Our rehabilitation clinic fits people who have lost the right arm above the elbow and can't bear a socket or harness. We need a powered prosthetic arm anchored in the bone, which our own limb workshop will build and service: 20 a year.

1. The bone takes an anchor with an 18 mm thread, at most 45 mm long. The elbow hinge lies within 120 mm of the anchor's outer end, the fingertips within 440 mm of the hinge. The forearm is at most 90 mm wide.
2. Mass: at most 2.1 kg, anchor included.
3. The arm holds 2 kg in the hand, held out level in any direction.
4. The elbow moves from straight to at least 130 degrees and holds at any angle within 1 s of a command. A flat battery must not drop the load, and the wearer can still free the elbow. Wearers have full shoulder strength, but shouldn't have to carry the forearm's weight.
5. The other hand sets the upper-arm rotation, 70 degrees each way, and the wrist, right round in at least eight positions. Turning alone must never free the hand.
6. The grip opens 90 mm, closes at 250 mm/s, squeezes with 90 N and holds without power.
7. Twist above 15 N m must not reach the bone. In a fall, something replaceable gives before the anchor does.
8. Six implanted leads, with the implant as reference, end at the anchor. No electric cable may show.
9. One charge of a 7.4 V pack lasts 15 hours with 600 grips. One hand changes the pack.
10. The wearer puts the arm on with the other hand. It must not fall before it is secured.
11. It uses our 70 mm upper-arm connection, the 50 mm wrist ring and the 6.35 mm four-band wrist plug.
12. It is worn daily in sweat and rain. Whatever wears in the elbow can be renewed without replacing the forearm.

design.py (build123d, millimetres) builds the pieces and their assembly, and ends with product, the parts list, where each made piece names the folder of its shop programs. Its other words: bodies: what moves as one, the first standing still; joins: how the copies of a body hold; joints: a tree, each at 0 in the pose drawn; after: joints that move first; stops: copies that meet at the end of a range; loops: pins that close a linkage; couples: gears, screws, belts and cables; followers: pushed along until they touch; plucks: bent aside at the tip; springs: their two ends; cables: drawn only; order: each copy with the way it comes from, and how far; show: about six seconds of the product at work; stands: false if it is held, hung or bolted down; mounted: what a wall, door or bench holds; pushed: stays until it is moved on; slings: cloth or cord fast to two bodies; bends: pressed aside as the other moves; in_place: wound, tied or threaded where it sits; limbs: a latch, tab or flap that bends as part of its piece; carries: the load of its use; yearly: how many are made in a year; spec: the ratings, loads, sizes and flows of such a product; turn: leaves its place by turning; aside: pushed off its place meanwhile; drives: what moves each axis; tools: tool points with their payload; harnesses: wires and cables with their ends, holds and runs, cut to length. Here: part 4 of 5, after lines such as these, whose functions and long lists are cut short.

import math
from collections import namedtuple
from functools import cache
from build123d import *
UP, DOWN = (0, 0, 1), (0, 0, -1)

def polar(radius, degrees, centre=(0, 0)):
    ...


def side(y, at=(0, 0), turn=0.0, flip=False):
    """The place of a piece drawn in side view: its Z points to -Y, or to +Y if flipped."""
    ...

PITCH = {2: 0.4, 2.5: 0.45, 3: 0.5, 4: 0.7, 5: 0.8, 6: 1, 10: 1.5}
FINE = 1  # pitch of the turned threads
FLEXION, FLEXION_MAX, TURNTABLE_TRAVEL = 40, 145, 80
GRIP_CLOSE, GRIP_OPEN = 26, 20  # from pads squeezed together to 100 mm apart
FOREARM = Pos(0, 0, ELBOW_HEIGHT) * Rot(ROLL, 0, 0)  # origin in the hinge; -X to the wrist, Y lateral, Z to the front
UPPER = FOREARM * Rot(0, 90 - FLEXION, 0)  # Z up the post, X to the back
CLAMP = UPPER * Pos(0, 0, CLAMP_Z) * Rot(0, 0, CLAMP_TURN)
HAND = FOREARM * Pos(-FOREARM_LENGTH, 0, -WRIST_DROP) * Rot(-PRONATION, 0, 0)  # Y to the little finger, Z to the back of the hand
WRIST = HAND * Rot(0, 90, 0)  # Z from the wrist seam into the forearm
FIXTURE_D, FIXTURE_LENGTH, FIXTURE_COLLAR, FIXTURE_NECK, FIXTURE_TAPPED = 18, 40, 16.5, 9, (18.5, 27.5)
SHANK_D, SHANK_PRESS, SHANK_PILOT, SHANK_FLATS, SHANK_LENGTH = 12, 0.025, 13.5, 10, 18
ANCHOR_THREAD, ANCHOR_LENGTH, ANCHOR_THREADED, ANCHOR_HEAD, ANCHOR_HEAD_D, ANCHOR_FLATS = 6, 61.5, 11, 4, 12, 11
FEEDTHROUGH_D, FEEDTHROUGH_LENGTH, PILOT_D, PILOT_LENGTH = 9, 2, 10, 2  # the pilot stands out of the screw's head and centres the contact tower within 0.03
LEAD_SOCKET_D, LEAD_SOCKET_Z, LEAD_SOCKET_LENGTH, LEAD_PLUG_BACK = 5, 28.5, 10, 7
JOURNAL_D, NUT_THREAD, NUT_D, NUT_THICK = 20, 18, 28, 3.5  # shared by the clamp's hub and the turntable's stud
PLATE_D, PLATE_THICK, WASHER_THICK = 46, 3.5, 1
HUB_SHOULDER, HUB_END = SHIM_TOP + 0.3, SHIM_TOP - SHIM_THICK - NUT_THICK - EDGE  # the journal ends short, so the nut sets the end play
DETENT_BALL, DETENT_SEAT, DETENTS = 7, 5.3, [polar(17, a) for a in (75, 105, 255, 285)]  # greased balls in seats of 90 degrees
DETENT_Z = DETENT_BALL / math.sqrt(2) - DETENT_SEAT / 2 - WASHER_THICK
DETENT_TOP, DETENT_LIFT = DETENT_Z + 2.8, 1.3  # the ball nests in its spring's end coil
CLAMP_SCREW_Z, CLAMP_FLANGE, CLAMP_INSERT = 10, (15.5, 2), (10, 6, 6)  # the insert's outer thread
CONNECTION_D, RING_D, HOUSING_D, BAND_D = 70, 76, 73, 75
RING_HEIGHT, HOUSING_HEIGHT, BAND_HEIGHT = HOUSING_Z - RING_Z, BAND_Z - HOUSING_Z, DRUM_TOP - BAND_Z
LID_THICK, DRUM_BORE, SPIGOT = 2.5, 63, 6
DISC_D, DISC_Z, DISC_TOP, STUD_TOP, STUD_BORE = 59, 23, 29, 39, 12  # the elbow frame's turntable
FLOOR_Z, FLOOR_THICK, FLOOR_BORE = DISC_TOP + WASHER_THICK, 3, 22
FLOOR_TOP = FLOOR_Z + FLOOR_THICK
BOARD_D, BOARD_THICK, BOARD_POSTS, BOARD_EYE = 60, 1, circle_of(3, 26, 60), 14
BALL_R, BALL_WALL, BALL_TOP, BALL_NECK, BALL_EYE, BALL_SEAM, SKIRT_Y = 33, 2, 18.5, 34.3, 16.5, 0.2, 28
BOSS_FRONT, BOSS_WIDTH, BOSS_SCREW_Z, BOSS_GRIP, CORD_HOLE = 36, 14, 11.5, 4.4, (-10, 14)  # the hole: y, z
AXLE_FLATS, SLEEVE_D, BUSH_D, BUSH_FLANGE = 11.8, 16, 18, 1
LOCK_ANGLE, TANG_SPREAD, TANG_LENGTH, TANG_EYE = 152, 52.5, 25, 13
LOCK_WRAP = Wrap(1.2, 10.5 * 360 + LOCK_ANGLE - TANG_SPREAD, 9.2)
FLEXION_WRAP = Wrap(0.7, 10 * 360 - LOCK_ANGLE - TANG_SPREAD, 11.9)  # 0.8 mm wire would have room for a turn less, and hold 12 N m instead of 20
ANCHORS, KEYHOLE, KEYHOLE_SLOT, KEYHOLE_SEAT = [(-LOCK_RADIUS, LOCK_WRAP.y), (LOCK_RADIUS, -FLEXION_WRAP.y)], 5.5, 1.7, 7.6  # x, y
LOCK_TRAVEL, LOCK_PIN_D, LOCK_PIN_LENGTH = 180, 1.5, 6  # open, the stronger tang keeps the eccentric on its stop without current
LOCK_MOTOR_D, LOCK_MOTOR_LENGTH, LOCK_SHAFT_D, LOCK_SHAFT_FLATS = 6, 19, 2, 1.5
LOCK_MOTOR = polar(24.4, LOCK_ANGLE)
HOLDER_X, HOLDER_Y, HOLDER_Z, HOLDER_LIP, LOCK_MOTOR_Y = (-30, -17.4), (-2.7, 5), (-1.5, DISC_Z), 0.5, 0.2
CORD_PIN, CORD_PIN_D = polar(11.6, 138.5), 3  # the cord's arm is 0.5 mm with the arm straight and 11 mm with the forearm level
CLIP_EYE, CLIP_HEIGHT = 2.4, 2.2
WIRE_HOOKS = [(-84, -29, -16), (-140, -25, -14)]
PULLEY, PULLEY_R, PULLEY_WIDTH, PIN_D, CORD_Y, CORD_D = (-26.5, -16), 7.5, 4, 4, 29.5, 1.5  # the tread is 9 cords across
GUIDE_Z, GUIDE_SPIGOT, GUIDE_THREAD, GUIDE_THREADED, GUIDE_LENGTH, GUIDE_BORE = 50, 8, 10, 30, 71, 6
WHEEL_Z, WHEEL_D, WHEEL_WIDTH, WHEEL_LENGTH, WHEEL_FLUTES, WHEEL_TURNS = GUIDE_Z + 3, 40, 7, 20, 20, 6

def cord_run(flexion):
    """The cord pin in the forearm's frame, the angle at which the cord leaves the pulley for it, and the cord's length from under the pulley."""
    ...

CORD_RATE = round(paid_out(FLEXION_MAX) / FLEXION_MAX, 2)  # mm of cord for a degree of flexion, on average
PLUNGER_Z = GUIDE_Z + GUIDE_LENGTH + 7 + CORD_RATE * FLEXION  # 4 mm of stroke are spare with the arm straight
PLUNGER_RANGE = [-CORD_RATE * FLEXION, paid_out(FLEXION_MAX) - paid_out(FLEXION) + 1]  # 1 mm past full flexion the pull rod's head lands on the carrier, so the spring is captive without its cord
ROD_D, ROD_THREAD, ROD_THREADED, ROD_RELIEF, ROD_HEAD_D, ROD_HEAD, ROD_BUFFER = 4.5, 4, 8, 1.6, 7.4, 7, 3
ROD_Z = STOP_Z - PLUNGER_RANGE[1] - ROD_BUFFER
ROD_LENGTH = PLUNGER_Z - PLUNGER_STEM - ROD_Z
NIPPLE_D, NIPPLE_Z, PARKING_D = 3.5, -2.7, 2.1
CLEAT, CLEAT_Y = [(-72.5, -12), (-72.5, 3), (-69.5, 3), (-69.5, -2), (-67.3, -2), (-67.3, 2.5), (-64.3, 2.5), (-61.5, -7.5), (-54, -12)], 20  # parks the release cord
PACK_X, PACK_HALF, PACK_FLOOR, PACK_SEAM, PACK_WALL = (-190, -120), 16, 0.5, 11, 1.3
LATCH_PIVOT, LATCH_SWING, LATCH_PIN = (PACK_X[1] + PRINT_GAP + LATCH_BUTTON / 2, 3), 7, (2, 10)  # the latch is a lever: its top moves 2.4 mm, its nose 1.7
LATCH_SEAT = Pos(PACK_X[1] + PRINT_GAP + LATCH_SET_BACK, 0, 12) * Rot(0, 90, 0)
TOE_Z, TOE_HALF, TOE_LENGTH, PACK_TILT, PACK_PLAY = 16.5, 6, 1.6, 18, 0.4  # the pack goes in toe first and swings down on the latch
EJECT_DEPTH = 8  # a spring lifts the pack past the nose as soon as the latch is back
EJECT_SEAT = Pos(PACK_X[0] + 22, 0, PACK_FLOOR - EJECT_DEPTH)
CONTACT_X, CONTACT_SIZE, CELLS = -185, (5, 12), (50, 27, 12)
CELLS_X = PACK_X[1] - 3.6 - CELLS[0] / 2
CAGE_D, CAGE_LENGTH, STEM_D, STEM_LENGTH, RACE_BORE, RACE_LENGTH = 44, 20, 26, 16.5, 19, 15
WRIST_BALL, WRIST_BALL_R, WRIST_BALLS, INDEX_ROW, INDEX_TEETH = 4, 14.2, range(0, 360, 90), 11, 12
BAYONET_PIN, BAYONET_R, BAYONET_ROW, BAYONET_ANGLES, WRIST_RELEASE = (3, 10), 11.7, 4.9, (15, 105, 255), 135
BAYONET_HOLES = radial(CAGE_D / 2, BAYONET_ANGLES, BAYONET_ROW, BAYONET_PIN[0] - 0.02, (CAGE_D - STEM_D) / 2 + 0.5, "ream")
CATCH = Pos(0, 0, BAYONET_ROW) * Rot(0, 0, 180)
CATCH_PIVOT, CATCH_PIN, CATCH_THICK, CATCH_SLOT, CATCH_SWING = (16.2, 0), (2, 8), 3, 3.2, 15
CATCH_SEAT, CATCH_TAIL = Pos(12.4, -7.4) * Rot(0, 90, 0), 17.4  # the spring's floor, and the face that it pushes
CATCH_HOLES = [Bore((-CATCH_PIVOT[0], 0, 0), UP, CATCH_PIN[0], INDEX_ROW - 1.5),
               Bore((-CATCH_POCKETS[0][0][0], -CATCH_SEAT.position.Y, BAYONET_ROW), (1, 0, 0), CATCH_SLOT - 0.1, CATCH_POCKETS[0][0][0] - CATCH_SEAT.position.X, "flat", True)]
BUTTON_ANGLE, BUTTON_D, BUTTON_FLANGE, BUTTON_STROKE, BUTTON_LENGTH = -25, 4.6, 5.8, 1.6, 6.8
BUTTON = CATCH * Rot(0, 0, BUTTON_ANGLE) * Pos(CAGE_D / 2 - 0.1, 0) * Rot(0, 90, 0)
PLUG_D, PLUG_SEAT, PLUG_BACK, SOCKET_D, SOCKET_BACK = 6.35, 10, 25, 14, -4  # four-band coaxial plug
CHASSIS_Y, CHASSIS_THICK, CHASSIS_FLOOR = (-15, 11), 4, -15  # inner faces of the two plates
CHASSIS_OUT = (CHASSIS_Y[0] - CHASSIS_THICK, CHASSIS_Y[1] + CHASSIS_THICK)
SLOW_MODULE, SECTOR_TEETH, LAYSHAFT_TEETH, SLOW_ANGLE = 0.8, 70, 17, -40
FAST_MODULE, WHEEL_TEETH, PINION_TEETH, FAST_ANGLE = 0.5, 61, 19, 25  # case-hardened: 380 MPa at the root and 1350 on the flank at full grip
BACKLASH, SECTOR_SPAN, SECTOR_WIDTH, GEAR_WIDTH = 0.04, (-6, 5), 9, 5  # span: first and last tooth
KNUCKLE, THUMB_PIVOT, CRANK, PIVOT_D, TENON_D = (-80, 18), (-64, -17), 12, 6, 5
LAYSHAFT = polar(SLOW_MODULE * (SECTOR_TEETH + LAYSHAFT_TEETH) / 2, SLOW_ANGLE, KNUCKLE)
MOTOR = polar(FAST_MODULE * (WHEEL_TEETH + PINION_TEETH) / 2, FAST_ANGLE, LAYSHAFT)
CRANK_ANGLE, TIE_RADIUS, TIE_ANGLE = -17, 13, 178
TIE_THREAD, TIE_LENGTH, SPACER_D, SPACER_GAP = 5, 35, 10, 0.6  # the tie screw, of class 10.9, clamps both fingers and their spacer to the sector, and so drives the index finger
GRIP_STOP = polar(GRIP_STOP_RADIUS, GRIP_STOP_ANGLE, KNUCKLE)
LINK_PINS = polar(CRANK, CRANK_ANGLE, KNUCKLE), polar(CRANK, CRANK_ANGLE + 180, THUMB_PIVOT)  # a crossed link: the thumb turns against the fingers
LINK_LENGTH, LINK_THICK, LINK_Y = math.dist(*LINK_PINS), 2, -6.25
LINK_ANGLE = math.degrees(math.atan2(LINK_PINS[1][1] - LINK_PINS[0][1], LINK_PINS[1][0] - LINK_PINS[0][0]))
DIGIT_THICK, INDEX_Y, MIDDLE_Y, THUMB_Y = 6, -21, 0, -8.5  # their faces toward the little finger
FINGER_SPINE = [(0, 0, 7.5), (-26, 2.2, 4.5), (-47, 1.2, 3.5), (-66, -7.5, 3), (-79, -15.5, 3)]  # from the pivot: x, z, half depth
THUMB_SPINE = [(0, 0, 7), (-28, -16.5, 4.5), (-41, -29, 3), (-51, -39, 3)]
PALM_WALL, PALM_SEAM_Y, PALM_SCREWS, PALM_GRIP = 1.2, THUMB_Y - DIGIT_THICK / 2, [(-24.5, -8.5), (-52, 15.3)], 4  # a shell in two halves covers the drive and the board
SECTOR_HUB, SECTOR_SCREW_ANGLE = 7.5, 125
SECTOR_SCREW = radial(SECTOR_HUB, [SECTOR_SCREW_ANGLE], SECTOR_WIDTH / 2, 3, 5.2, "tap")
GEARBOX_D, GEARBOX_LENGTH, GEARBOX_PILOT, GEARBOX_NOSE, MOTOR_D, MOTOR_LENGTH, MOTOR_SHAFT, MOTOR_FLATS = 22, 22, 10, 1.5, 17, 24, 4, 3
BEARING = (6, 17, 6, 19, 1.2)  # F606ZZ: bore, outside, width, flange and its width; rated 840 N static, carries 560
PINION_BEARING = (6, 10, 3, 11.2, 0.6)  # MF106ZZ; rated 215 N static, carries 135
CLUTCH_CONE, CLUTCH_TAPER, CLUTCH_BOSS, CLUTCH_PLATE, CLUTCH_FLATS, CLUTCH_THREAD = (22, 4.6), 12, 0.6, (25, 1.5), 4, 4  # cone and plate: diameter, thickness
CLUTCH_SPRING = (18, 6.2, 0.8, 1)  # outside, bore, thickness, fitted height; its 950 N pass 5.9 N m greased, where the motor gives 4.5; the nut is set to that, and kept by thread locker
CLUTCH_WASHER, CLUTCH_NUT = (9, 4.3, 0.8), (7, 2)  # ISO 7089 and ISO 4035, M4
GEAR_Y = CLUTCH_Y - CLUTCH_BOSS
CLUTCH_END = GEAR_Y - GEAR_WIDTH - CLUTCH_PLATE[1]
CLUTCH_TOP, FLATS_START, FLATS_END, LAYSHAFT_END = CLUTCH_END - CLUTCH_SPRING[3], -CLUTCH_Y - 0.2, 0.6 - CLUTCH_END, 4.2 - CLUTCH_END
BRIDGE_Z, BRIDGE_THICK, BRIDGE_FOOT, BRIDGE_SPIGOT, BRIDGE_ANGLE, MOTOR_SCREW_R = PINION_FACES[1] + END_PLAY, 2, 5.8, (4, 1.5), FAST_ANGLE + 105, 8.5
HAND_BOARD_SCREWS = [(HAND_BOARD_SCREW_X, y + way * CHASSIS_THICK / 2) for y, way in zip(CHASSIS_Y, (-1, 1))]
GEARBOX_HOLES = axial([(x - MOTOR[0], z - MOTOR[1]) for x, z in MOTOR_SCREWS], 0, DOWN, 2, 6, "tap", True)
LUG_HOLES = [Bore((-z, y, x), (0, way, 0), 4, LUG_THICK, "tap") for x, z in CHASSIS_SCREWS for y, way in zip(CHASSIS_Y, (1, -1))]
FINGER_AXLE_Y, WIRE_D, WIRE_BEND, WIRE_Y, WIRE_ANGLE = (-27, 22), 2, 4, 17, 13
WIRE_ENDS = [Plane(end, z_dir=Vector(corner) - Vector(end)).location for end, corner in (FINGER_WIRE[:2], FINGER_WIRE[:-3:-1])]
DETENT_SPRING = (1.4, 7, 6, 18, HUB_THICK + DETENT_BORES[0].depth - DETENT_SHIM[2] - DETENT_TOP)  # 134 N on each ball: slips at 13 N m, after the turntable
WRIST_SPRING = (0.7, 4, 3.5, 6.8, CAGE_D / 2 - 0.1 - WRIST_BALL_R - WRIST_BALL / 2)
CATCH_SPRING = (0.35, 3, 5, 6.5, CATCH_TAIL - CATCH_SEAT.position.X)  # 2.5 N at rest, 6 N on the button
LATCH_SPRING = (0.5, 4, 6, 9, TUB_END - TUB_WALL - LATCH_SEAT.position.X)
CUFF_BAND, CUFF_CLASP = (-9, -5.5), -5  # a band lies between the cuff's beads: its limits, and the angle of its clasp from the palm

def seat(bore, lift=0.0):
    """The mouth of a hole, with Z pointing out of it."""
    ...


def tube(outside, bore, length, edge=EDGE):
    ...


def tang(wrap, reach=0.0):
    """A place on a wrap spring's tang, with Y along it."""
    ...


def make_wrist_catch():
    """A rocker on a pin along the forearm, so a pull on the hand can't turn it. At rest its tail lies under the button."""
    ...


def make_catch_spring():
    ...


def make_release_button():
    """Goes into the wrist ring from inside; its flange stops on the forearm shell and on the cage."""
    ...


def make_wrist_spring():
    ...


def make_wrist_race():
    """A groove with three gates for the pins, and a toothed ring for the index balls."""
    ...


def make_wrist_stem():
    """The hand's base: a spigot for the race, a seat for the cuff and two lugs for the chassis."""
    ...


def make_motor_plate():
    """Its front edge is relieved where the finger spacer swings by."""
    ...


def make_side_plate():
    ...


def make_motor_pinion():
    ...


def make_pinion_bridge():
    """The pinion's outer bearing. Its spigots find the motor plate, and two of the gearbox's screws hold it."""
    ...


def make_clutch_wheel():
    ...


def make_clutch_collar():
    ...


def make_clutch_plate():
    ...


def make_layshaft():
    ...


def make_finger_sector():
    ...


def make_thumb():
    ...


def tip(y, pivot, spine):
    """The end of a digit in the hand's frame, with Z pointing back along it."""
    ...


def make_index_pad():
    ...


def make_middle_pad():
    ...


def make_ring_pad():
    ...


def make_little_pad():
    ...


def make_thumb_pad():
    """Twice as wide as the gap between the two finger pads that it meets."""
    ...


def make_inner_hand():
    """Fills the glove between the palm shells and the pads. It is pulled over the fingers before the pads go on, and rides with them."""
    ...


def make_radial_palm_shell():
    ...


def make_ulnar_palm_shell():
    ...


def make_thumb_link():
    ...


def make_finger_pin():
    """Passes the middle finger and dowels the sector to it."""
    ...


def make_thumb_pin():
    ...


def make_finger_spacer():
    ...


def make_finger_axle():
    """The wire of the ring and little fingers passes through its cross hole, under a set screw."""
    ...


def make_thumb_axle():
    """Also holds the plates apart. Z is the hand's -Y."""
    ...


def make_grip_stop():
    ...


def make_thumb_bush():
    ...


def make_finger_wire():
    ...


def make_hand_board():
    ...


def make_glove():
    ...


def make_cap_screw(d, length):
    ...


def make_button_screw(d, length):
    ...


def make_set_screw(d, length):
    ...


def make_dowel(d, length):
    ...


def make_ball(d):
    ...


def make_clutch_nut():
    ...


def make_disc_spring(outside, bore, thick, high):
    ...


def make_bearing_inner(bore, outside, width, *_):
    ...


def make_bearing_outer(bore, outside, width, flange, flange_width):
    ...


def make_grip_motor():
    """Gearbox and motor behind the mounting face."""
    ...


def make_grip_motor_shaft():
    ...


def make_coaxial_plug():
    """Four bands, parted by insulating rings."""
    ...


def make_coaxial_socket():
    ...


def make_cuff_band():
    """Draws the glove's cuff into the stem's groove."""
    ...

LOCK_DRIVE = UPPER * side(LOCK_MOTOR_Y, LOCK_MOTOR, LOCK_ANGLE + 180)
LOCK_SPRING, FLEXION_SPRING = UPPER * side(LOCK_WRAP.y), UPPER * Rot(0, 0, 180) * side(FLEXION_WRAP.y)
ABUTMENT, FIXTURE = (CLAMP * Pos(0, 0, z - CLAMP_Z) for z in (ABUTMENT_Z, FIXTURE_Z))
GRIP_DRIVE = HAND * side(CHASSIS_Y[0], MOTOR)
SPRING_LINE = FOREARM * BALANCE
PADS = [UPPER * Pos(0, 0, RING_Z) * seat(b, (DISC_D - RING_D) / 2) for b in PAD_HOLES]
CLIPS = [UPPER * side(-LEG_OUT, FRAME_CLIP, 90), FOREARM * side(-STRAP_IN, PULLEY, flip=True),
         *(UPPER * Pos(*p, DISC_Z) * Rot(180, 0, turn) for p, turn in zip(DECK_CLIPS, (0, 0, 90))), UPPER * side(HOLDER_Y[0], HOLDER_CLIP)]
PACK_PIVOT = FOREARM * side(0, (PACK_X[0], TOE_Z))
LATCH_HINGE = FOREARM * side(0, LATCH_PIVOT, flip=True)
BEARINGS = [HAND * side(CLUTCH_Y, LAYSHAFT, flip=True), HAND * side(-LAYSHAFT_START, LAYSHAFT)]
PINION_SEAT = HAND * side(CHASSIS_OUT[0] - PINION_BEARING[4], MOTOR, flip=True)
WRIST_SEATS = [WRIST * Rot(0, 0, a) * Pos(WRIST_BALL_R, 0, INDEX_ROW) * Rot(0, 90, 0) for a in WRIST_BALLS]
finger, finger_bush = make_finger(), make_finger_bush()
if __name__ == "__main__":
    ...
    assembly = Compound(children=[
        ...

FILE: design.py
        *[WRIST * seat(b, BAYONET_R - CAGE_D / 2) * make_dowel(*BAYONET_PIN) for b in BAYONET_HOLES],  # Bayonet pin
        *[place * make_ball(WRIST_BALL) for place in WRIST_SEATS],  # Wrist ball
        *[place * Pos(0, 0, WRIST_BALL / 2) * make_wrist_spring() for place in WRIST_SEATS],  # Wrist spring
        WRIST * CATCH * Pos(0, 0, -CATCH_THICK / 2) * make_wrist_catch(),  # Wrist catch-1
        WRIST * Pos(CATCH_HOLES[0].at) * make_dowel(*CATCH_PIN),  # Catch pin-1
        WRIST * CATCH * CATCH_SEAT * make_catch_spring(),  # Catch spring-1
        WRIST * BUTTON * make_release_button(),  # Release button-1
        WRIST * make_coaxial_plug(),  # Coaxial plug-1
        WRIST * make_coaxial_socket(),  # Coaxial socket-1
        WRIST * make_wrist_stem(),  # Wrist stem-1
        WRIST * make_wrist_race(),  # Wrist race-1
        HAND * side(CHASSIS_Y[0]) * make_motor_plate(),  # Motor plate-1
        HAND * side(CHASSIS_Y[1] + CHASSIS_THICK) * make_side_plate(),  # Side plate-1
        *[WRIST * seat(b, CHASSIS_THICK) * make_button_screw(4, 10) for b in LUG_HOLES],  # Chassis screw
        GRIP_DRIVE * make_grip_motor(),  # Grip motor-1
        GRIP_DRIVE * Rot(0, 0, FAST_ANGLE) * make_grip_motor_shaft(),  # Grip motor shaft-1
        GRIP_DRIVE * seat(GEARBOX_HOLES[0], CHASSIS_THICK) * make_cap_screw(2, 8),  # Motor screw-1
        HAND * side(CHASSIS_OUT[0], MOTOR, FAST_ANGLE) * make_motor_pinion(),  # Motor pinion-1
        PINION_SEAT * make_bearing_inner(*PINION_BEARING),  # Pinion bearing inner-1
        PINION_SEAT * make_bearing_outer(*PINION_BEARING),  # Pinion bearing outer-1
        HAND * side(CHASSIS_OUT[0], MOTOR, BRIDGE_ANGLE) * make_pinion_bridge(),  # Pinion bridge-1
        *[GRIP_DRIVE * seat(b, CHASSIS_THICK + BRIDGE_Z) * make_cap_screw(2, 16) for b in GEARBOX_HOLES[1:]],  # Bridge screw
        HAND * side(0, LAYSHAFT, SLOW_ANGLE) * make_layshaft(),  # Layshaft-1
        *[place * make_bearing_inner(*BEARING) for place in BEARINGS],  # Bearing inner
        *[place * make_bearing_outer(*BEARING) for place in BEARINGS],  # Bearing outer
        HAND * side(GEAR_Y, LAYSHAFT, FAST_ANGLE) * make_clutch_wheel(),  # Clutch wheel-1
        HAND * side(GEAR_Y, LAYSHAFT, SLOW_ANGLE) * make_clutch_collar(),  # Clutch collar-1
        HAND * side(GEAR_Y - GEAR_WIDTH, LAYSHAFT, SLOW_ANGLE) * make_clutch_plate(),  # Clutch plate-1
        HAND * side(CLUTCH_END, LAYSHAFT) * make_disc_spring(*CLUTCH_SPRING),  # Clutch spring-1
        HAND * side(CLUTCH_TOP, LAYSHAFT) * tube(*CLUTCH_WASHER, edge=0),  # Clutch washer-1
        HAND * side(CLUTCH_TOP - CLUTCH_WASHER[2], LAYSHAFT) * make_clutch_nut(),  # Clutch nut-1
        HAND * side(MIDDLE_Y + SECTOR_WIDTH, KNUCKLE, SLOW_ANGLE) * make_finger_sector(),  # Finger sector-1
        HAND * side(MIDDLE_Y + SECTOR_WIDTH, KNUCKLE, SLOW_ANGLE) * seat(SECTOR_SCREW[0], PIVOT_D / 2 + 4 - SECTOR_HUB) * make_set_screw(3, 4),  # Sector screw-1
        *[HAND * side(y, KNUCKLE) * finger for y in (INDEX_Y, MIDDLE_Y)],  # Finger
        HAND * make_index_pad(),  # Index pad-1
        HAND * make_middle_pad(),  # Middle pad-1
        HAND * make_ring_pad(),  # Ring pad-1
        HAND * make_little_pad(),  # Little pad-1
        HAND * side(0, GRIP_STOP) * make_grip_stop(),  # Grip stop-1
        HAND * side(MIDDLE_Y - DIGIT_THICK, polar(TIE_RADIUS, TIE_ANGLE, KNUCKLE)) * make_finger_spacer(),  # Finger spacer-1
        HAND * side(INDEX_Y - DIGIT_THICK, polar(TIE_RADIUS, TIE_ANGLE, KNUCKLE)) * make_button_screw(TIE_THREAD, TIE_LENGTH),  # Tie screw-1
        HAND * side(FINGER_AXLE_Y[1], KNUCKLE, WIRE_ANGLE) * make_finger_axle(),  # Finger axle-1
        *[HAND * side(y, KNUCKLE) * finger_bush for y in (CHASSIS_Y[0] - CHASSIS_THICK, CHASSIS_Y[1])],  # Finger bush
        HAND * make_finger_wire(),  # Finger wire-1
        HAND * side(WIRE_Y + WIRE_D / 2 + 4, KNUCKLE, flip=True) * make_set_screw(3, 4),  # Wire screw-1
        HAND * side(MIDDLE_Y - DIGIT_THICK, LINK_PINS[0]) * make_finger_pin(),  # Finger pin-1
        HAND * side(LINK_Y, LINK_PINS[0], LINK_ANGLE) * make_thumb_link(),  # Thumb link-1
        HAND * side(THUMB_Y, LINK_PINS[1], flip=True) * make_thumb_pin(),  # Thumb pin-1
        HAND * side(THUMB_Y, THUMB_PIVOT) * make_thumb(),  # Thumb-1
        HAND * make_thumb_pad(),  # Thumb pad-1
        HAND * side(THUMB_Y + 0.4, THUMB_PIVOT) * make_thumb_bush(),  # Thumb bush-1
        HAND * side(0, THUMB_PIVOT) * make_thumb_axle(),  # Thumb axle-1
        HAND * Pos(0, 0, CHASSIS_FLOOR - BOARD_THICK) * make_hand_board(),  # Hand board-1
        *[HAND * Pos(*p, CHASSIS_FLOOR - BOARD_THICK) * Rot(180, 0, 0) * make_cap_screw(2, 5) for p in HAND_BOARD_SCREWS],  # Board screw
        HAND * make_radial_palm_shell(),  # Radial palm shell-1
        HAND * make_ulnar_palm_shell(),  # Ulnar palm shell-1
        *[HAND * side(y, p, flip=y > 0) * Pos(0, 0, PALM_GRIP) * make_cap_screw(2, 8) for y in CHASSIS_OUT for p in PALM_SCREWS],  # Palm screw
        HAND * make_inner_hand(),  # Inner hand-1
        HAND * make_glove(),  # Glove-1
        WRIST * Rot(0, 0, CUFF_CLASP) * make_cuff_band(),  # Cuff band-1
    ])


# ---- The product
def at(frame, *point):
    """A point of a frame, in the product's frame."""
    return list((frame * Pos(*point or (0, 0, 0))).position)


def toward(frame, *direction):
    return list((Vector(at(frame, *direction)) - frame.position))


def copies(*names):
    """Copies by name: "Jaw spring*2" is both jaw springs, "Band" the only band."""
    found = []
    for name in names:
        piece, _, count = name.partition("*")
        found += [name] if name[-2] == "-" else [f"{piece}-{k + 1}" for k in range(int(count or 1))]
    return found


def put(names, frame=None, *moves):
    """A step of the order; the moves lead from the copy's place outward, in the given frame."""
    step = {"put": [names] if names[0] == "@" else copies(*names.split(", "))}
    if len(moves) == 1:
        step |= {"from": toward(frame, *Vector(moves[0]).normalized()), "travel": Vector(moves[0]).length}
    elif moves:
        step["path"] = [toward(frame, *move) for move in moves]
    return step


def joint(name, kind, on, moves, frame, axis=UP, **more):
    return {"name": name, "type": kind, "on": on, "moves": moves, "at": at(frame), "axis": toward(frame, *axis), **more}


def end(by, on, frame, point, out, row, pitch):
    """Where wires leave a bought unit."""
    return {"on": on, "by": by, "at": at(frame, *point), "out": toward(frame, *out), "row": toward(frame, *row), "pitch": pitch}


def hold(by, frame, point, **more):
    return {"by": by, "at": at(frame, *point), "along": toward(frame, -1, 0, 0), **more}


def clipped(number, **more):
    return hold(f"Cable clip-{number}", CLIPS[number - 1], (0, 0, CLIP_HEIGHT), **more)


def wires(start, finish, *cores, first=1, size="AWG28 silicone"):
    """Wires pin to pin; each core is a net, a colour and amps."""
    return [[net, f"{start}.{pin}", f"{finish}.{pin}", f"{size} {colour}", amps] for pin, (net, colour, amps) in enumerate(cores, first)]


def thread(male, d, z0, z1, pitch=FINE):
    return {"male": male, "d": d, "pitch": pitch, "from": [0, 0, z0], "to": [0, 0, z1]}


def made(material, finish, *names, **more):
    return {name: {"folder": name.lower().replace(" ", "_"), "material": material, "finish": finish, **more, **({"threads": THREADS[name]} if name in THREADS else {})} for name in names}


def unit(name, material, finish, grams, **more):
    return {"bought": name, "material": material, "finish": finish, "grams": grams, **more}

THREADS = {
    "Fixture": [thread(True, FIXTURE_D, SHANK_PILOT, FIXTURE_LENGTH), thread(False, ANCHOR_THREAD, *FIXTURE_TAPPED)],
    "Abutment screw": [thread(True, ANCHOR_THREAD, ANCHOR_LENGTH - ANCHOR_THREADED, ANCHOR_LENGTH)],
    "Clamp hub": [thread(True, NUT_THREAD, HUB_END, HUB_SHOULDER - 1.1)],
    "Ring nut": [thread(False, NUT_THREAD, 0, NUT_THICK)],
    "Housing": [thread(False, CONNECTION_D, 0, SPIGOT + 2)],
    "Connection ring": [thread(True, CONNECTION_D, RING_HEIGHT + 1.6, RING_HEIGHT + SPIGOT)],
    "Elbow frame": [thread(True, NUT_THREAD, FLOOR_TOP + BUSH_FLANGE + 0.9, STUD_TOP)],
    "Spring guide": [thread(True, GUIDE_THREAD, 4, GUIDE_THREADED)],
    "Handwheel": [thread(False, GUIDE_THREAD, 0, WHEEL_LENGTH)],
    "Pull rod": [thread(True, ROD_THREAD, ROD_LENGTH + ROD_RELIEF, ROD_LENGTH + ROD_THREADED, PITCH[ROD_THREAD])],
    "Layshaft": [thread(True, CLUTCH_THREAD, FLATS_END + 1, LAYSHAFT_END, PITCH[CLUTCH_THREAD])]}
SKIN, GLOVE, PALE = "#c4916a paint", "#cbc3ae rubber", "#dcdcd4 plastic"
GRIP_MOTOR = "coreless DC motor 7.2 V 4 W 11000 rpm, 17 mm, on a 22 mm automatic two-speed planetary gearbox 45:1 / 280:1 with backstop, 1.4 N m at 1 A"
LOCK_GEARMOTOR = "DC motor 6 mm with planetary gearbox, 6 V 0.5 W, 120 rpm, 0.03 N m"
COAXIAL = "four-band coaxial wrist plug and socket (slip ring), 12 V 2 A"
FLANGED_BEARING, SMALL_BEARING = "flanged ball bearing F606ZZ 6 x 17 x 6", "flanged ball bearing MF106ZZ 6 x 10 x 3"
POWER, SIGNALS = [("VBAT", "red", 1), ("GND", "black", 1)], [("OPEN", "white", 0.01), ("CLOSE", "yellow", 0.01)]
BODY_LEADS = {"CUFF_A": "red", "CUFF_B": "black", "BODY1P": "white", "BODY2N": "blue", "BODY1N": "yellow", "BODY2P": "green"}
AXLE_LOOP = [(-a, -21 - a / 65) for a in range(60, 421, 60)]  # angle round the sleeve, y
WRIST_LOOP = [(-170, -22, -16), (-184, -13, -28), (-189, 3, -31), (-190, 11, -19)]  # slack, so that the cage can be drawn out with its wires on
DIGIT_TIPS = [*(tip(y, KNUCKLE, FINGER_SPINE) for y in (INDEX_Y, MIDDLE_Y)), *WIRE_ENDS, tip(THUMB_Y, THUMB_PIVOT, THUMB_SPINE)]
LEAD_CORES = [(net, colour, 0.001) for net, colour in BODY_LEADS.items()]
CORD_FORK = ["ball", at(UPPER, 2 - BALL_R, *CORD_HOLE), toward(UPPER, -1, 0, 0)]
CORD_EYE, CORD_ANGLE, _ = cord_run(FLEXION)

product = {
    "name": "Bone-anchored myoelectric arm prosthesis",
    "yearly": 20,
    "pieces": {
        **made("titanium grade 2", "titanium", "Fixture", "Abutment", "Abutment screw"),
        **made("aluminium 6061-T6", "aluminium", "Clamp body", "Band", "Housing", "Connection ring", "Motor holder", "Wrist ring"),
        **made("aluminium 7075-T6", "aluminium", "Clamp hub", "Elbow frame", "Balance crank", "Spring guide", "Ball cage", "Wrist stem", "Motor plate", "Side plate", "Finger", "Finger spacer", "Thumb"),
        **made("stainless steel 303", "stainless steel", "Jaw", "Back jaw", "Medial sleeve", "Pulley pin", "Finger pin", "Thumb pin"),
        **made("stainless steel 304", "stainless steel", "Wrist catch"),
        **made("stainless spring steel 301", "stainless steel", "Finger wire"),
        **made("stainless steel 420", "stainless steel", "Detent plate", "Lock drum", "Wrist race"),
        **made("alloy steel 42CrMo4", "blackened steel", "Elbow axle", "Strap", "Lateral sleeve", "Pull rod", "Cord pin", "Clutch collar", "Clutch plate",
               "Layshaft", "Finger sector", "Finger axle", "Thumb axle", "Grip stop"),
        **made("case-hardening steel 16MnCr5", "blackened steel", "Motor pinion", "Clutch wheel"),
        **made("phosphor bronze", "bronze", "Turntable bush", "Elbow bush", "Finger bush", "Thumb bush", "Pulley", "Thumb link", "Pinion bridge", "Lock eccentric"),
        **made("brass C360", "brass", "Ring nut", "Plunger"),
        **made("acetal (POM)", "black plastic", "Thrust washer", "Friction ring", "Friction pad"),
        **made("acetal (POM)", PALE, "Handwheel", "Release button"),
        **made("alloy steel 42CrMo4", "steel", "Lock spring", "Flexion spring", "Spring head"),
        **made("spring steel", "steel", "Detent spring", "Jaw spring", "Balance spring", "Wrist spring", "Catch spring", "Latch spring", "Eject spring"),
        **made("PA12", SKIN, "Front collar", "Rear collar", "Ball cap", "Forearm shell", "Medial cheek", "Lateral cheek", "Battery frame", "Battery case", "Battery lid", "Battery latch"),
        **made("PA12", PALE, "Balance carrier", "Guide sleeve", "Cable clip", "Radial palm shell", "Ulnar palm shell", "Index pad", "Middle pad", "Ring pad", "Little pad", "Thumb pad"),
        **made("rubber NBR", "black rubber", "Cheek grommet", "Rod buffer"),
        **made("TPU", "black rubber", "Extension bumper", "Flexion bumper"),
        **made("silicone", "grey rubber", "Service bung"),
        **made("foam", GLOVE, "Inner hand"),  # soft self-skinning polyurethane
        **made("silicone", GLOVE, "Glove"),
        **made("FR4", "green plastic", "Control board", "Amplifier board", "Stimulator board", "Lock board", "Hand board"),  # conformal-coated after their test
        **{name: {"bought": size} for name, size in {
            "Hub screw": "ISO10642 M3x10", "Plate screw": "ISO7380 M3x5", "Band screw": "ISO10642 M3x6", "Stack screw": "ISO4762 M2.5x20", "Holder screw": "ISO4762 M2x8",
            "Board screw": "ISO4762 M2x5", "Cover screw": "ISO4762 M2x8", "Crank screw": "ISO10642 M3x8", "Cap screw": "ISO7380 M3x12", "Axle screw": "ISO7380 M3x5", "Carrier screw": "ISO7380 M3x10",
            "Carrier insert": "INSERT M3x6", "Cage screw": "ISO4762 M3x16", "Chassis screw": "ISO7380 M4x10", "Motor screw": "ISO4762 M2x8", "Sector screw": "ISO4026 M3x4",
            "Tie screw": "ISO7380 M5x35", "Clutch nut": "ISO4035 M4", "Clutch washer": "ISO7089 M4", "Stop pin": "ISO2338 4x8", "Latch pin": "ISO2338 2x10",
            "Anchor screw": "ISO7380 M3x4", "Bridge screw": "ISO4762 M2x16", "Palm screw": "ISO4762 M2x8", "Wire screw": "ISO4026 M3x4", "Bayonet pin": "ISO2338 3x10",
            "Abutment seal": "ORING 6x1", "Mouth seal": "ORING 16x1.5", "Tower seal": "ORING 12x1.5",  # medical silicone
            "Detent shim": "ISO7089 M3", "Detent ball": "BALL 7", "Wrist ball": "BALL 4"}.items()},
        **{name: {"bought": size, "finish": "blackened steel"} for name, size in {"Clamp screw": "ISO4762 M6x10", "Friction screw": "ISO4026 M4x5", "Collar screw": "ISO7380 M3x8"}.items()},
        "Axle washer": unit("penny washer 3.2 x 15 x 1", "steel", "zinc steel", 1.3),
        "Eccentric pin": unit("coiled spring pin ISO 8750 1.5 x 6", "spring steel", "steel", 0.06),
        "Catch pin": unit("coiled spring pin ISO 8750 2 x 8", "spring steel", "steel", 0.14),
        "Clamp insert": unit("flanged screw-locking thread insert M6 in M10 x 6", "stainless steel 303", "blackened steel", 4.5,
                             threads=[thread(male, d, -CLAMP_INSERT[2], top, PITCH[d]) for male, d, top in zip((True, False), CLAMP_INSERT, (0, CLAMP_FLANGE[1]))]),
        "Hub shim": unit("shim ring DIN 988 18 x 25 x 1.2", "steel", "steel", 2.2),
        "Turntable spring": unit("disc spring DIN 2093 B 35.5 x 18.3 x 1.25", "spring steel", "blackened steel", 7.1),
        "Clutch spring": unit("disc spring 18 x 6.2 x 0.8", "spring steel", "blackened steel", 1.4),
        "Bearing inner": unit(FLANGED_BEARING, "steel", "steel", 1.8),
        "Bearing outer": unit(FLANGED_BEARING, "steel", "steel", 4.7),
        "Pinion bearing inner": unit(SMALL_BEARING, "steel", "steel", 0.3),
        "Pinion bearing outer": unit(SMALL_BEARING, "steel", "steel", 0.5),
        "Cuff band": unit("low-profile nylon tie 3 x 200", "PA6", "#d8d2c0 plastic", 0.6, flexible=True),
        "Board foot": unit("nylon spacer 5 x 2.7 x 6.5", "PA6", "white plastic", 0.1),
        "Board spacer": unit("nylon spacer 5 x 2.7 x 4", "PA6", "white plastic", 0.1),
        "Stack connector": unit("board-to-board connector pair 2 x 5, 1.27 pitch, 4 mm stack", "PA6", "black plastic", 0.3),
        "Contact tower": unit("sealed floating spring-pin interposer, 7 poles, 13.2 high", "PA6", "black plastic", 2.5),
        "Feedthrough": unit("hermetic feedthrough connector, 6 concentric gold rings, titanium ferrule", "titanium grade 2", "gold", 1.1),
        "Lead plug": unit("implantable in-line connector plug, 6 bands, 3.2 mm", "titanium grade 2", "titanium", 0.4),
        "Lead socket": unit("hermetic in-line connector socket, 6 ring contacts, titanium case", "titanium grade 2", "titanium", 0.5),
        "Frame contacts": unit("spring battery connector, 2 poles, 3 A", "PA6", "black plastic", 0.5),
        "Pack contacts": unit("battery contact pad block, 2 poles, 3 A", "PA6", "black plastic", 0.4),
        "Cells": unit("lithium-ion battery 2S 7.4 V 800 mAh with protection circuit, fuse and thermistor", "aluminium", "blue plastic", 38),
        "Coaxial plug": unit(COAXIAL, "brass", "brass", 7),
        "Coaxial socket": unit(COAXIAL, "PA6", "black plastic", 5),
        "Lock motor": unit(LOCK_GEARMOTOR, "steel", "steel", 4),
        "Lock motor shaft": unit(LOCK_GEARMOTOR, "steel", "steel", 0.15),
        "Grip motor": unit(GRIP_MOTOR, "steel", "steel", 78, threads=[{"male": False, "d": b.d, "pitch": PITCH[b.d], "from": b.at, "to": [*b.at[:2], -b.depth]} for b in GEARBOX_HOLES]),
        "Grip motor shaft": unit(GRIP_MOTOR, "steel", "steel", 2)},
    "bodies": {
        "anchor": copies("Fixture", "Abutment", "Clamp body"),
        "drum": copies("Detent plate", "Band", "Plate screw*4", "Band screw*4", "Housing", "Service bung", "Connection ring", "Control board", "Amplifier board", "Stimulator board", "Contact tower",
                       "Stack connector*2", "Board foot*3", "Board spacer*6", "Stack screw*3", "Turntable bush", "Friction ring", "Friction pad*4", "Friction screw*4"),
        "ball": copies("Elbow frame", "Turntable spring", "Ring nut-2", "Stop pin", "Elbow bush*2", "Extension bumper", "Flexion bumper", "Lock spring", "Flexion spring", "Spring head*2", "Anchor screw*2",
                       "Motor holder", "Holder screw*2", "Lock motor", "Lock board", "Board screw*2", "Balance crank", "Cord pin", "Crank screw*2",
                       "Cable clip-1", "Cable clip-3", "Cable clip-4", "Cable clip-5", "Cable clip-6", "Front collar", "Collar screw", "Rear collar", "Cover screw*2", "Ball cap", "Cap screw*2"),
        "eccentric": copies("Lock motor shaft", "Lock eccentric", "Eccentric pin"),
        "forearm": copies("Forearm shell", "Elbow axle", "Lock drum", "Medial sleeve", "Lateral sleeve", "Strap*2", "Axle washer*2", "Axle screw*2",
                          "Cheek grommet*4", "Medial cheek", "Lateral cheek", "Cable clip-2",
                          "Pulley pin", "Balance carrier", "Carrier insert*2", "Carrier screw*2", "Spring guide", "Guide sleeve", "Balance spring", "Battery frame", "Frame contacts", "Latch spring",
                          "Latch pin*2", "Eject spring", "Wrist ring", "Ball cage", "Cage screw*4", "Bayonet pin*3", "Wrist spring*4", "Catch pin", "Catch spring", "Coaxial plug"),
        "pulley": copies("Pulley"), "plunger": copies("Plunger", "Pull rod", "Rod buffer"), "handwheel": copies("Handwheel"),
        "latch": copies("Battery latch"), "catch": copies("Wrist catch"), "button": copies("Release button"),
        "pack": copies("Battery case", "Battery lid", "Cells", "Pack contacts"),
        "hand": copies("Wrist stem", "Wrist race", "Coaxial socket", "Motor plate", "Side plate", "Chassis screw*4", "Grip motor", "Motor screw", "Bearing outer*2", "Finger bush*2", "Thumb axle",
                       "Pinion bearing outer", "Pinion bridge", "Bridge screw*2", "Grip stop", "Hand board", "Board screw-3", "Board screw-4", "Radial palm shell", "Ulnar palm shell", "Palm screw*4",
                       "Glove", "Cuff band"),
        "pinion": copies("Grip motor shaft", "Motor pinion", "Pinion bearing inner"),
        "layshaft": copies("Layshaft", "Bearing inner*2", "Clutch wheel", "Clutch collar", "Clutch plate", "Clutch spring", "Clutch washer", "Clutch nut"),
        "fingers": copies("Finger*2", "Index pad", "Middle pad", "Ring pad", "Little pad", "Inner hand",
                          "Finger sector", "Sector screw", "Finger spacer", "Tie screw", "Finger axle", "Finger wire", "Wire screw", "Finger pin"),
        "link": copies("Thumb link"),
        "thumb": copies("Thumb", "Thumb pad", "Thumb pin", "Thumb bush"),
        **{f"detent ball {k}": [f"Detent ball-{k}"] for k, _ in enumerate(DETENTS, 1)},
        **{f"wrist ball {k}": [f"Wrist ball-{k}"] for k, _ in enumerate(WRIST_SEATS, 1)}},
    # The screws in elbow and hand have thread locker.
    "joins": [[*copies(a, b), how] for how, pairs in {
        "press": [("Stop pin", "Elbow frame"), ("Abutment", "Fixture"), ("Eccentric pin", "Lock eccentric"), *((f"Bayonet pin-{k}", "Ball cage") for k in (1, 2, 3)),
                  ("Catch pin", "Ball cage"), ("Rod buffer", "Pull rod"), ("Service bung", "Housing"),
                  ("Cord pin", "Balance crank"), ("Pulley pin", "Strap-2"), ("Pinion bearing outer", "Motor plate"), ("Pinion bearing inner", "Motor pinion"),
                  *((f"Cheek grommet-{k + 1}", other) for k in range(4) for other in (f"Strap-{k // 2 + 1}", ("Medial cheek", "Lateral cheek")[k // 2])),
                  *((f"Carrier insert-{k}", "Balance carrier") for k in (1, 2)),  # knurled, and set with heat
                  ("Finger pin", "Finger-2"), ("Finger pin", "Finger sector"), ("Thumb pin", "Thumb"), ("Thumb bush", "Thumb"),
                  *(pair for k, plate in ((1, "Motor plate"), (2, "Side plate")) for pair in (
                      (f"Elbow bush-{k}", "Elbow frame"), (f"Bearing outer-{k}", plate), (f"Bearing inner-{k}", "Layshaft"), (f"Finger bush-{k}", plate), ("Thumb axle", plate), ("Grip stop", plate)))],
        "weld": [("Spring head-1", "Lock spring"), ("Spring head-2", "Flexion spring"),  # resistance butt welds
                 ("Feedthrough", "Abutment screw"), ("Lead socket", "Fixture")],  # by laser, all round
        "tie": [("Cuff band", "Glove")],
        "glue": [("Extension bumper", "Elbow frame"), ("Flexion bumper", "Balance crank"),
                 ("Lead plug", "Abutment screw"), ("Turntable bush", "Connection ring"), ("Lock motor", "Motor holder"), ("Strap-1", "Forearm shell"), ("Strap-2", "Forearm shell"), ("Wrist ring", "Forearm shell"),
                 ("Battery frame", "Forearm shell"), ("Frame contacts", "Battery frame"), ("Pack contacts", "Battery case"), ("Cells", "Battery case"), ("Battery lid", "Battery case"),
                 *((f"Cable clip-{k}", "Elbow frame") for k in (1, 3, 4, 5)), ("Cable clip-2", "Strap-1"), ("Cable clip-6", "Motor holder"), ("Lock eccentric", "Lock motor shaft"),
                 ("Index pad", "Finger-1"), ("Middle pad", "Finger-2"), ("Ring pad", "Finger wire"), ("Little pad", "Finger wire"), ("Thumb pad", "Thumb"),
                 ("Spring guide", "Balance carrier"), ("Guide sleeve", "Spring guide"), *((f"Latch pin-{k}", "Battery frame") for k in (1, 2)), ("Coaxial plug", "Ball cage"), ("Coaxial socket", "Wrist stem"),
                 ("Wrist race", "Wrist stem"), ("Motor pinion", "Grip motor shaft")],
        "solder": [("Stack connector-1", "Control board"),
                   ("Stack connector-2", "Amplifier board")]}.items() for a, b in pairs],
    "joints": [
        joint("overload", "hinge", "anchor", "drum", CLAMP * Pos(0, 0, -WASHER_THICK - PLATE_THICK / 2), holds_by=copies("Detent ball", "Detent plate")),
        *(joint(f"detent {k + 1}", "slide", "anchor", f"detent ball {k + 1}", CLAMP * Pos(*p, DETENT_Z), range=[0, DETENT_LIFT]) for k, p in enumerate(DETENTS)),
        joint("turntable", "hinge", "drum", "ball", UPPER * Pos(0, 0, FLOOR_Z), range=[-TURNTABLE_TRAVEL, TURNTABLE_TRAVEL], holds_by=copies("Friction ring", "Elbow frame")),
        joint("lock", "hinge", "ball", "eccentric", LOCK_DRIVE, range=[0, LOCK_TRAVEL]),
        joint("elbow", "hinge", "ball", "forearm", FOREARM, (0, 1, 0), range=[-FLEXION, FLEXION_MAX - FLEXION], after={"lock": LOCK_TRAVEL}, holds_by=copies("Lock spring", "Lock drum")),
        joint("pulley", "hinge", "forearm", "pulley", FOREARM * side(CORD_Y, PULLEY)),
        joint("balance", "slide", "forearm", "plunger", SPRING_LINE * Pos(0, 0, GUIDE_Z + GUIDE_LENGTH), range=PLUNGER_RANGE),
        joint("preload", "screw", "forearm", "handwheel", SPRING_LINE * Pos(0, 0, WHEEL_Z), pitch=FINE, range=[0, 360 * WHEEL_TURNS]),
        joint("latch", "hinge", "forearm", "latch", LATCH_HINGE, range=[0, LATCH_SWING]),
        # The pack swings on its toe, without a pin; its well guides it for 15 degrees, and 3 further it is drawn right out
        joint("battery", "hinge", "forearm", "pack", PACK_PIVOT, range=[0, PACK_TILT - 3], after={"latch": LATCH_SWING}, holds_by=copies("Battery latch", "Battery case")),
        joint("wrist", "hinge", "forearm", "hand", WRIST, holds_by=copies("Wrist ball", "Wrist race")),
        *(joint(f"wrist catch {k}", "slide", "forearm", f"wrist ball {k}", place, range=[0, 0.8]) for k, place in enumerate(WRIST_SEATS, 1)),
        joint("release", "slide", "forearm", "button", WRIST * BUTTON * Pos(0, 0, BUTTON_LENGTH / 2), DOWN, range=[0, BUTTON_STROKE]),
        joint("catch", "hinge", "forearm", "catch", WRIST * CATCH * Pos(*CATCH_PIVOT), DOWN, range=[0, CATCH_SWING]),
        joint("grip", "hinge", "hand", "fingers", HAND * side(0, KNUCKLE), range=[-GRIP_OPEN, GRIP_CLOSE]),
        joint("layshaft", "hinge", "hand", "layshaft", HAND * side(0, LAYSHAFT)),
        joint("grip motor", "hinge", "hand", "pinion", GRIP_DRIVE),
        joint("thumb", "hinge", "hand", "thumb", HAND * side(THUMB_Y, THUMB_PIVOT)),
        joint("link", "hinge", "fingers", "link", HAND * side(LINK_Y, LINK_PINS[0]))],
    "loops": [{"between": ["link", "thumb"], "at": at(HAND * side(LINK_Y, LINK_PINS[1])), "axis": toward(HAND, 0, -1, 0)}],
    "stops": [*({"joint": "turntable", "at": way * TURNTABLE_TRAVEL, "between": copies("Stop pin", "Connection ring")} for way in (-1, 1)),
              *({"joint": "elbow", "at": angle - FLEXION, "between": copies("Lateral sleeve", bumper)} for angle, bumper in ((0, "Extension bumper"), (FLEXION_MAX, "Flexion bumper"))),
              {"joint": "balance", "at": PLUNGER_RANGE[1], "between": copies("Rod buffer", "Balance carrier")},
              *({"joint": "release", "at": stroke, "between": copies("Release button", other)} for stroke, other in ((0, "Forearm shell"), (BUTTON_STROKE, "Ball cage"))),
              *({"joint": "lock", "at": angle, "between": copies("Lock eccentric", "Motor holder")} for angle in (0, LOCK_TRAVEL)),
              *({"joint": "latch", "at": angle, "between": copies("Battery latch", "Battery frame")} for angle in (0, LATCH_SWING)),
              *({"joint": "grip", "at": angle, "between": copies("Finger sector", "Grip stop")} for angle in (-GRIP_OPEN, GRIP_CLOSE))],
    "couples": [{"follows": "layshaft", "drive": "grip", "ratio": -SECTOR_TEETH / LAYSHAFT_TEETH, "between": copies("Layshaft", "Finger sector")},
                {"follows": "grip motor", "drive": "layshaft", "ratio": -WHEEL_TEETH / PINION_TEETH, "between": copies("Motor pinion", "Clutch wheel")},
                {"follows": "balance", "drive": "elbow", "ratio": CORD_RATE, "cable": True}],  # the crank pays out slowly at first, then faster; this is its mean rate
    "followers": [*({"joint": f"detent {k}", "between": [f"Detent ball-{k}", "Detent plate-1"], "toward": -1} for k, _ in enumerate(DETENTS, 1)),
                  *({"joint": f"wrist catch {k}", "between": [f"Wrist ball-{k}", "Wrist race-1"], "toward": -1} for k, _ in enumerate(WRIST_SEATS, 1)),
                  {"joint": "catch", "between": copies("Wrist catch", "Release button"), "toward": -1},
                  {"joint": "glove thumb", "between": ["glove thumb", "Thumb pad-1"], "pushed": True}],
    "limbs": [{"name": "glove thumb", "of": "Glove-1", "box": [[-135, -32, -75], [-72, 0, -15]], "at": at(HAND * side(THUMB_Y, THUMB_PIVOT)), "axis": toward(HAND, 0, -1, 0),
               "range": [-GRIP_CLOSE - 2, GRIP_OPEN]}],
    "slings": [["Glove-1", "hand", "fingers"]],
    "bends": [copies("Glove", "Thumb"), copies("Glove", "Thumb pad"),
              *(copies("Inner hand", plate) for plate in ("Motor plate", "Side plate"))],  # they press into the foam at the end of the grip
    "plucks": [copies(name, "Eccentric pin") for name in ("Lock spring", "Flexion spring")],  # the pin pushes the tip of each tang aside
    "springs": [
        *({"copy": f"Detent spring-{k + 1}", "from": [f"detent ball {k + 1}", at(CLAMP, *p, DETENT_TOP)], "to": ["anchor", at(CLAMP, *p, DETENT_TOP + DETENT_SPRING[4])]}
          for k, p in enumerate(DETENTS)),
        *({"copy": f"Wrist spring-{k}", "from": [f"wrist ball {k}", at(place, 0, 0, WRIST_BALL / 2)], "to": ["forearm", at(place, 0, 0, WRIST_BALL / 2 + WRIST_SPRING[4])]}
          for k, place in enumerate(WRIST_SEATS, 1)),
        {"copy": "Catch spring-1", "from": ["forearm", at(WRIST * CATCH * CATCH_SEAT)], "to": ["catch", at(WRIST * CATCH * CATCH_SEAT, 0, 0, CATCH_SPRING[4])]},
        {"copy": "Balance spring-1", "from": ["handwheel", at(SPRING_LINE, 0, 0, WHEEL_Z + WHEEL_WIDTH)], "to": ["plunger", at(SPRING_LINE, 0, 0, PLUNGER_Z)]},
        {"copy": "Eject spring-1", "from": ["forearm", at(FOREARM * EJECT_SEAT)], "to": ["pack", at(FOREARM * EJECT_SEAT, 0, 0, EJECT_DEPTH)]},
        {"copy": "Latch spring-1", "from": ["latch", at(FOREARM * LATCH_SEAT)], "to": ["forearm", at(FOREARM * LATCH_SEAT, 0, 0, LATCH_SPRING[4])]}],
    "cables": [
        {"d": CORD_D, "finish": "grey plastic", "through": [  # balance cord: braided polyarylate with a swaged eye and nipple, which breaks at 2 kN and carries 280 N; it is hooked on slack, with the spring parked
            ["ball", at(FOREARM * side(CORD_Y, polar(-CORD_PIN_D / 2, CORD_ANGLE, CORD_EYE))), toward(FOREARM * side(0), *polar(-1, CORD_ANGLE))],
            *(["forearm", at(FOREARM * side(CORD_Y, polar(PULLEY_R, a, PULLEY))), toward(FOREARM * side(0), *polar(1, a - 90))] for a in (CORD_ANGLE - 90, -90)),
            ["plunger", at(SPRING_LINE, 0, 0, ROD_Z + NIPPLE_Z), toward(SPRING_LINE, *UP)]]},
        *({"d": 1, "finish": "white plastic", "through": [  # the release cord's two strands: each from a tang, through a clip that turns it the way the tang lifts
            ["ball", at(place * tang(wrap, TANG_EYE)), toward(place * tang(wrap), 1, 0, 0)], ["ball", at(clip, 0, 0, CLIP_HEIGHT), toward(clip, way, 0, 0)], CORD_FORK]}
          for place, wrap, clip, way in ((LOCK_SPRING, LOCK_WRAP, CLIPS[4], 1), (FLEXION_SPRING, FLEXION_WRAP, CLIPS[5], -1))),
        {"d": 2, "finish": "white plastic", "through": [  # release cord: from its fork over the ball to its cleat in the forearm
            CORD_FORK,
            ["ball", at(UPPER, -29, -19, -2), toward(UPPER, 0.3, -0.3, -1)], ["forearm", at(FOREARM, -28, -22, -4), toward(FOREARM, -0.5, 0, -1)],
            ["forearm", at(FOREARM, -46, 0, -22), toward(FOREARM, -1, 0.6, 0)], ["forearm", at(FOREARM, -68.4, CLEAT_Y, -0.8), toward(FOREARM, 0, 1, 0)]]}],
    # The grip has no brake of its own: the gearbox's backstop holds it without current
    "drives": [{"joint": "grip", "by": copies("Grip motor", "Grip motor shaft"), "rated": 8, "peak": 16.5, "speed": 105, "brake": True},  # 1.4 N m x 13.2 x 0.9: 100 N between the pads; 300 mm/s in high gear
               {"joint": "lock", "by": copies("Lock motor", "Lock motor shaft"), "rated": 0.015, "peak": 0.03, "speed": 720}],
    "tools": [{"on": "Motor plate-1", "at": at(HAND, -125, THUMB_Y, -20), "payload_kg": 2}],
    # Rails: VBAT, 7.4 V from the protected pack, 1.3 A at most; 3.3 V from a regulator on each board that needs it. Taking the pack out cuts all power; there is no stop button.
    # Grip motor: the hand board's H bridge, 1 A, by the grip motor lead. Lock motor: the lock board's driver, 0.22 A, by the lock motor lead.
    # Electrodes and nerve cuff: amplifier and stimulator boards, by the implant leads; the implant itself is their reference. The wrist's coaxial plug carries VBAT, GND, OPEN and CLOSE.
    # Fitting and log: the control board's service socket, behind the bung.
    "harnesses": [
        {"name": "Controller lead", "after": "Board screw-2",
         "ends": {"lock": {"board": "Lock board-1", "ref": "J1"}, "control": {"board": "Control board-1", "ref": "J1", "after": "Stack connector-1"}},
         "holds": {"deck": clipped(3)},
         "runs": [["lock", 16, at(UPPER, 21, 0.5, 18), "deck", 40, at(UPPER, 1, 0, 26), at(UPPER, 0, 0, 37), "control"]],
         "wires": wires("lock", "control", ("VBAT", "red", 0.1), ("GND", "black", 0.1), *SIGNALS, ("LOCK", "green", 0.01))},
        {"name": "Lock motor lead", "after": "Board screw-2",
         "ends": {"lock": {"board": "Lock board-1", "ref": "J3"},
                  "motor": end("lead", "Lock motor-1", UPPER, (LOCK_MOTOR[0], LOCK_MOTOR_Y + LOCK_MOTOR_LENGTH - 2.5, LOCK_MOTOR[1] + LOCK_MOTOR_D / 2), UP, (1, 0, 0), 1.2)},
         "holds": {"deck": clipped(4)},
         "runs": [["lock", 21, at(UPPER, 20.5, 10.5, 19), "deck", 40, at(UPPER, -18, 11.7, 21), "motor"]],
         "wires": wires("lock", "motor", ("LOCK_A", "red", 0.22), ("LOCK_B", "black", 0.22))},
        {"name": "Forearm lead", "after": "Board screw-2",
         "ends": {"lock": {"board": "Lock board-1", "ref": "J2"},
                  "wrist": end("solder", "Coaxial plug-1", WRIST, (0, 0, PLUG_BACK), UP, (0, 1, 0), 2.5),
                  "pack": end("solder", "Frame contacts-1", FOREARM, (CONTACT_X, 0, PACK_FLOOR - 2.5), DOWN, (0, 1, 0), 5)},
         "holds": {"ball": clipped(1), "strap": clipped(2, after="Elbow axle-1"),
                   **{f"hook {k}": hold("Forearm shell-1", FOREARM, hook, after="Elbow axle-1") for k, hook in enumerate(WIRE_HOOKS, 1)}},
         "runs": [["lock", 18, at(UPPER, 20.5, -20.7, 7), "ball", 112, *(at(UPPER * side(y, polar(11, a))) for a, y in AXLE_LOOP), "strap", 64, "hook 1", 59, "hook 2", 112, *(at(FOREARM, *p) for p in WRIST_LOOP), "wrist"],
                  ["hook 2", 80, at(FOREARM, -176, -19, -20), at(FOREARM, -186, -6, -22), "pack"]],
         "wires": [*wires("pack", "lock", ("VBAT", "red", 0.3), ("GND", "black", 0.3)), *wires("pack", "wrist", *POWER), *wires("lock", "wrist", *SIGNALS, first=3)]},
        {"name": "Hand lead", "after": "Coaxial socket-1",
         "ends": {"wrist": end("solder", "Coaxial socket-1", WRIST, (0, 0, SOCKET_BACK), DOWN, (0, 1, 0), 2), "hand": {"board": "Hand board-1", "ref": "J1", "after": "Board screw-4"}},
         "runs": [["wrist", 24, "hand"]], "wires": wires("wrist", "hand", *POWER, *SIGNALS)},
        {"name": "Grip motor lead", "after": "Board screw-4",
         "ends": {"hand": {"board": "Hand board-1", "ref": "J2"},
                  "motor": end("lead", "Grip motor-1", GRIP_DRIVE, ((1 - MOTOR_D) / 2, 0, 1.5 - GEARBOX_LENGTH - MOTOR_LENGTH), (-1, 0, 0), UP, 1.2)},
         "runs": [["hand", 22, "motor"]], "wires": wires("hand", "motor", ("GRIP_A", "red", 1), ("GRIP_B", "black", 1))},
        {"name": "Pack leads", "after": "Cells-1",
         "ends": {"cells": end("lead", "Cells-1", FOREARM, (CELLS_X - CELLS[0] / 2, 0, PACK_SEAM), (-1, 0, 0), (0, 1, 0), 3),
                  "pads": end("solder", "Pack contacts-1", FOREARM, (CONTACT_X, 0, PACK_FLOOR + 2), UP, (0, 1, 0), 3)},
         "runs": [["cells", 16, "pads"]], "wires": wires("cells", "pads", ("VBAT", "red", 1.3), ("GND", "black", 1.3), size="AWG26 silicone")},
        {"name": "Abutment leads", "after": "Feedthrough-1",
         "ends": {"seal": end("weld", "Feedthrough-1", ABUTMENT, (0, 0, FEEDTHROUGH_LENGTH - ANCHOR_HEAD), UP, (1, 0, 0), 0.5) | {"fitted_in_place": True},
                  "plug": end("lead", "Lead plug-1", FIXTURE, (0, 0, LEAD_SOCKET_Z - LEAD_PLUG_BACK), DOWN, (1, 0, 0), 0.45)},
         "runs": [["seal", 60.5, "plug"]], "wires": wires("seal", "plug", *LEAD_CORES, size="AWG32 PTFE")},
        {"name": "Implant leads", "after": "Lead socket-1",  # they go on through the bone to the electrodes
         "ends": {"socket": end("weld", "Lead socket-1", FIXTURE, (0, 0, LEAD_SOCKET_Z + LEAD_SOCKET_LENGTH), UP, (1, 0, 0), 0.5) | {"fitted_in_place": True},
                  "bone": {"by": "open", "at": at(FIXTURE, 0, 0, FIXTURE_LENGTH + 8), "out": toward(FIXTURE, *DOWN)}},
         "runs": [["socket", 9.5, "bone"]], "wires": wires("socket", "bone", *LEAD_CORES, size="AWG32 PTFE")}],
    "order": [
        put("Elbow frame"), put("Cable clip-3, Cable clip-4, Cable clip-5", UPPER, (0, 0, -45)),
        put("Elbow bush-1", UPPER, (0, 12, 0), (-40, 0, 0)), put("Elbow bush-2", UPPER, (0, -12, 0), (-40, 0, 0)),
        {"group": "lock", "steps": [
            *({"group": name.lower(), "steps": [put(name), put(f"Spring head-{k}", UPPER, (0, 0, 10))]} for k, name in enumerate(("Lock spring", "Flexion spring"), 1)),
            put("Lock drum"), put("@lock spring", UPPER, (0, 30, 0)), put("@flexion spring", UPPER, (0, -30, 0))]},
        put("@lock", UPPER, (KEYHOLE, 0, 0), (0, 0, -60)),
        put("Medial sleeve", UPPER, (0, -30, 0)), put("Lateral sleeve", UPPER, (0, 30, 0)), put("Extension bumper", UPPER, (0, 20, 0)), put("Stop pin, Anchor screw*2", UPPER, (0, 0, 20)),
        {"group": "crank", "steps": [put("Balance crank"), put("Cord pin, Flexion bumper", UPPER, (0, 20, 0))]}, put("@crank", UPPER, (0, 30, 0)), put("Crank screw*2", UPPER, (0, 25, 0)), put("Cable clip-1", UPPER, (0, -20, 0)),
        {"group": "lock drive", "steps": [put("Motor holder"), put("Lock motor, Lock motor shaft", UPPER, (0, 30, 0)), put("Cable clip-6", UPPER, (0, -15, 0)),
                                          {"group": "eccentric", "steps": [put("Lock eccentric"), put("Eccentric pin", UPPER, (0, -15, 0))]}, put("@eccentric", UPPER, (0, -15, 0))]},
        put("@lock drive", UPPER, (0, 3.5, 0), (-40, 0, 0)), put("Holder screw*2", UPPER, (0, 0, 20)),
        put("Lock board", UPPER, (20, 0, 0)), put("Board screw*2", UPPER, (20, 0, 0)),
        put("Front collar", UPPER, (-45, 0, 0)), put("Collar screw", UPPER, (-20, 0, 0)), put("Rear collar", UPPER, (45, 0, 0)), put("Cover screw*2", UPPER, (25, 0, 0)),
        put("Ball cap", UPPER, (0, 0, -40)), put("Cap screw*2", UPPER, (0, 0, -25)),
        put("Friction ring", UPPER, (0, 0, 20)),
        {"group": "ring", "steps": [put("Connection ring"), put("Turntable bush", UPPER, (0, 0, 20))]}, put("@ring", UPPER, (0, 0, 30)),
        put("Turntable spring", UPPER, (0, 0, 20)), put("Ring nut-2", UPPER, (0, 0, 20)),
        *(put(f"{name}-{k}", place, (0, 0, 20)) for k, place in enumerate(PADS, 1) for name in ("Friction pad", "Friction screw")),
        {"group": "forearm", "steps": [
            put("Forearm shell"), put("Wrist ring", WRIST, (0, 0, -35)),
            {"group": "medial strap", "steps": [put("Strap-1"), put("Cable clip-2", FOREARM, (0, 15, 0))]}, put("@medial strap", FOREARM, (0, 12, 0), (90, 0, 0)),
            {"group": "lateral strap", "steps": [put("Pulley pin"), put("Pulley", FOREARM, (0, 15, 0)), put("Strap-2", FOREARM, (0, 15, 0))]}, put("@lateral strap", FOREARM, (0, -12, 0), (90, 0, 0)),
            {"group": "balance", "steps": [put("Balance carrier"), put("Carrier insert*2", FOREARM, (0, 0, -15)), put("Spring guide", SPRING_LINE, (0, 0, 25)), put("Handwheel", SPRING_LINE, (0, 0, 85)),
                                           put("Guide sleeve", SPRING_LINE, (0, 0, 60)), put("Balance spring", SPRING_LINE, (0, 0, 80)), put("Plunger", SPRING_LINE, (0, 0, 55)),
                                           {"group": "pull rod", "steps": [put("Pull rod"), put("Rod buffer", SPRING_LINE, (0, 0, 85))]}, put("@pull rod", SPRING_LINE, (0, 0, -85))]},
            put("@balance", FOREARM, (0, 0, 0.5), (0, -16, 6), (70, 0, 0), (130, 0, 10)), put("Carrier screw*2", FOREARM, (0, 0, -25))]},
        put("@forearm", FOREARM, (-70, 0, 0)), put("Elbow axle", FOREARM, (0, -80, 0)),
        *(put(f"{name}-{k}", FOREARM, (0, way * 20, 0)) for k, way in ((1, -1), (2, 1)) for name in ("Axle washer", "Axle screw")),

        {"group": "cage", "steps": [put("Ball cage"), put("Coaxial plug", WRIST, (0, 0, 30)), *(put(f"Bayonet pin-{k}", WRIST * seat(b), (0, 0, 15)) for k, b in enumerate(BAYONET_HOLES, 1)),
                                    *(put(f"{name}-{k}", place, (0, 0, 15)) for k, place in enumerate(WRIST_SEATS, 1) for name in ("Wrist ball", "Wrist spring")),
                                    put("Catch spring", WRIST * CATCH, (15, 0, 0)), put("Wrist catch", WRIST * CATCH, (20, 0, 0)), put("Catch pin", WRIST, (0, 0, -15))]},
        put("Release button", WRIST * BUTTON, (0, 0, -12), (30, 0, 0)), put("@cage", WRIST, (0, 0, -35)), put("Cage screw*4", WRIST, (0, 0, -35)),
        {"group": "battery frame", "steps": [put("Battery frame"), put("Frame contacts", FOREARM, (0, 0, -10)),
                                             {"group": "latch", "steps": [put("Battery latch"), put("Latch spring", FOREARM, (15, 0, 0))]},
                                             put("@latch", FOREARM, (0, 0, -35)), put("Latch pin-1", FOREARM, (0, -15, 0)), put("Latch pin-2", FOREARM, (0, 15, 0)), put("Eject spring", FOREARM, (0, 0, 35))]},
        put("@battery frame", FOREARM, (0, 0, 35)),
        put("Cheek grommet-1, Cheek grommet-2", FOREARM, (0, -15, 0)), put("Medial cheek", FOREARM, (0, -20, 0)),
        put("Cheek grommet-3, Cheek grommet-4", FOREARM, (0, 15, 0)), put("Lateral cheek", FOREARM, (0, 20, 0)),
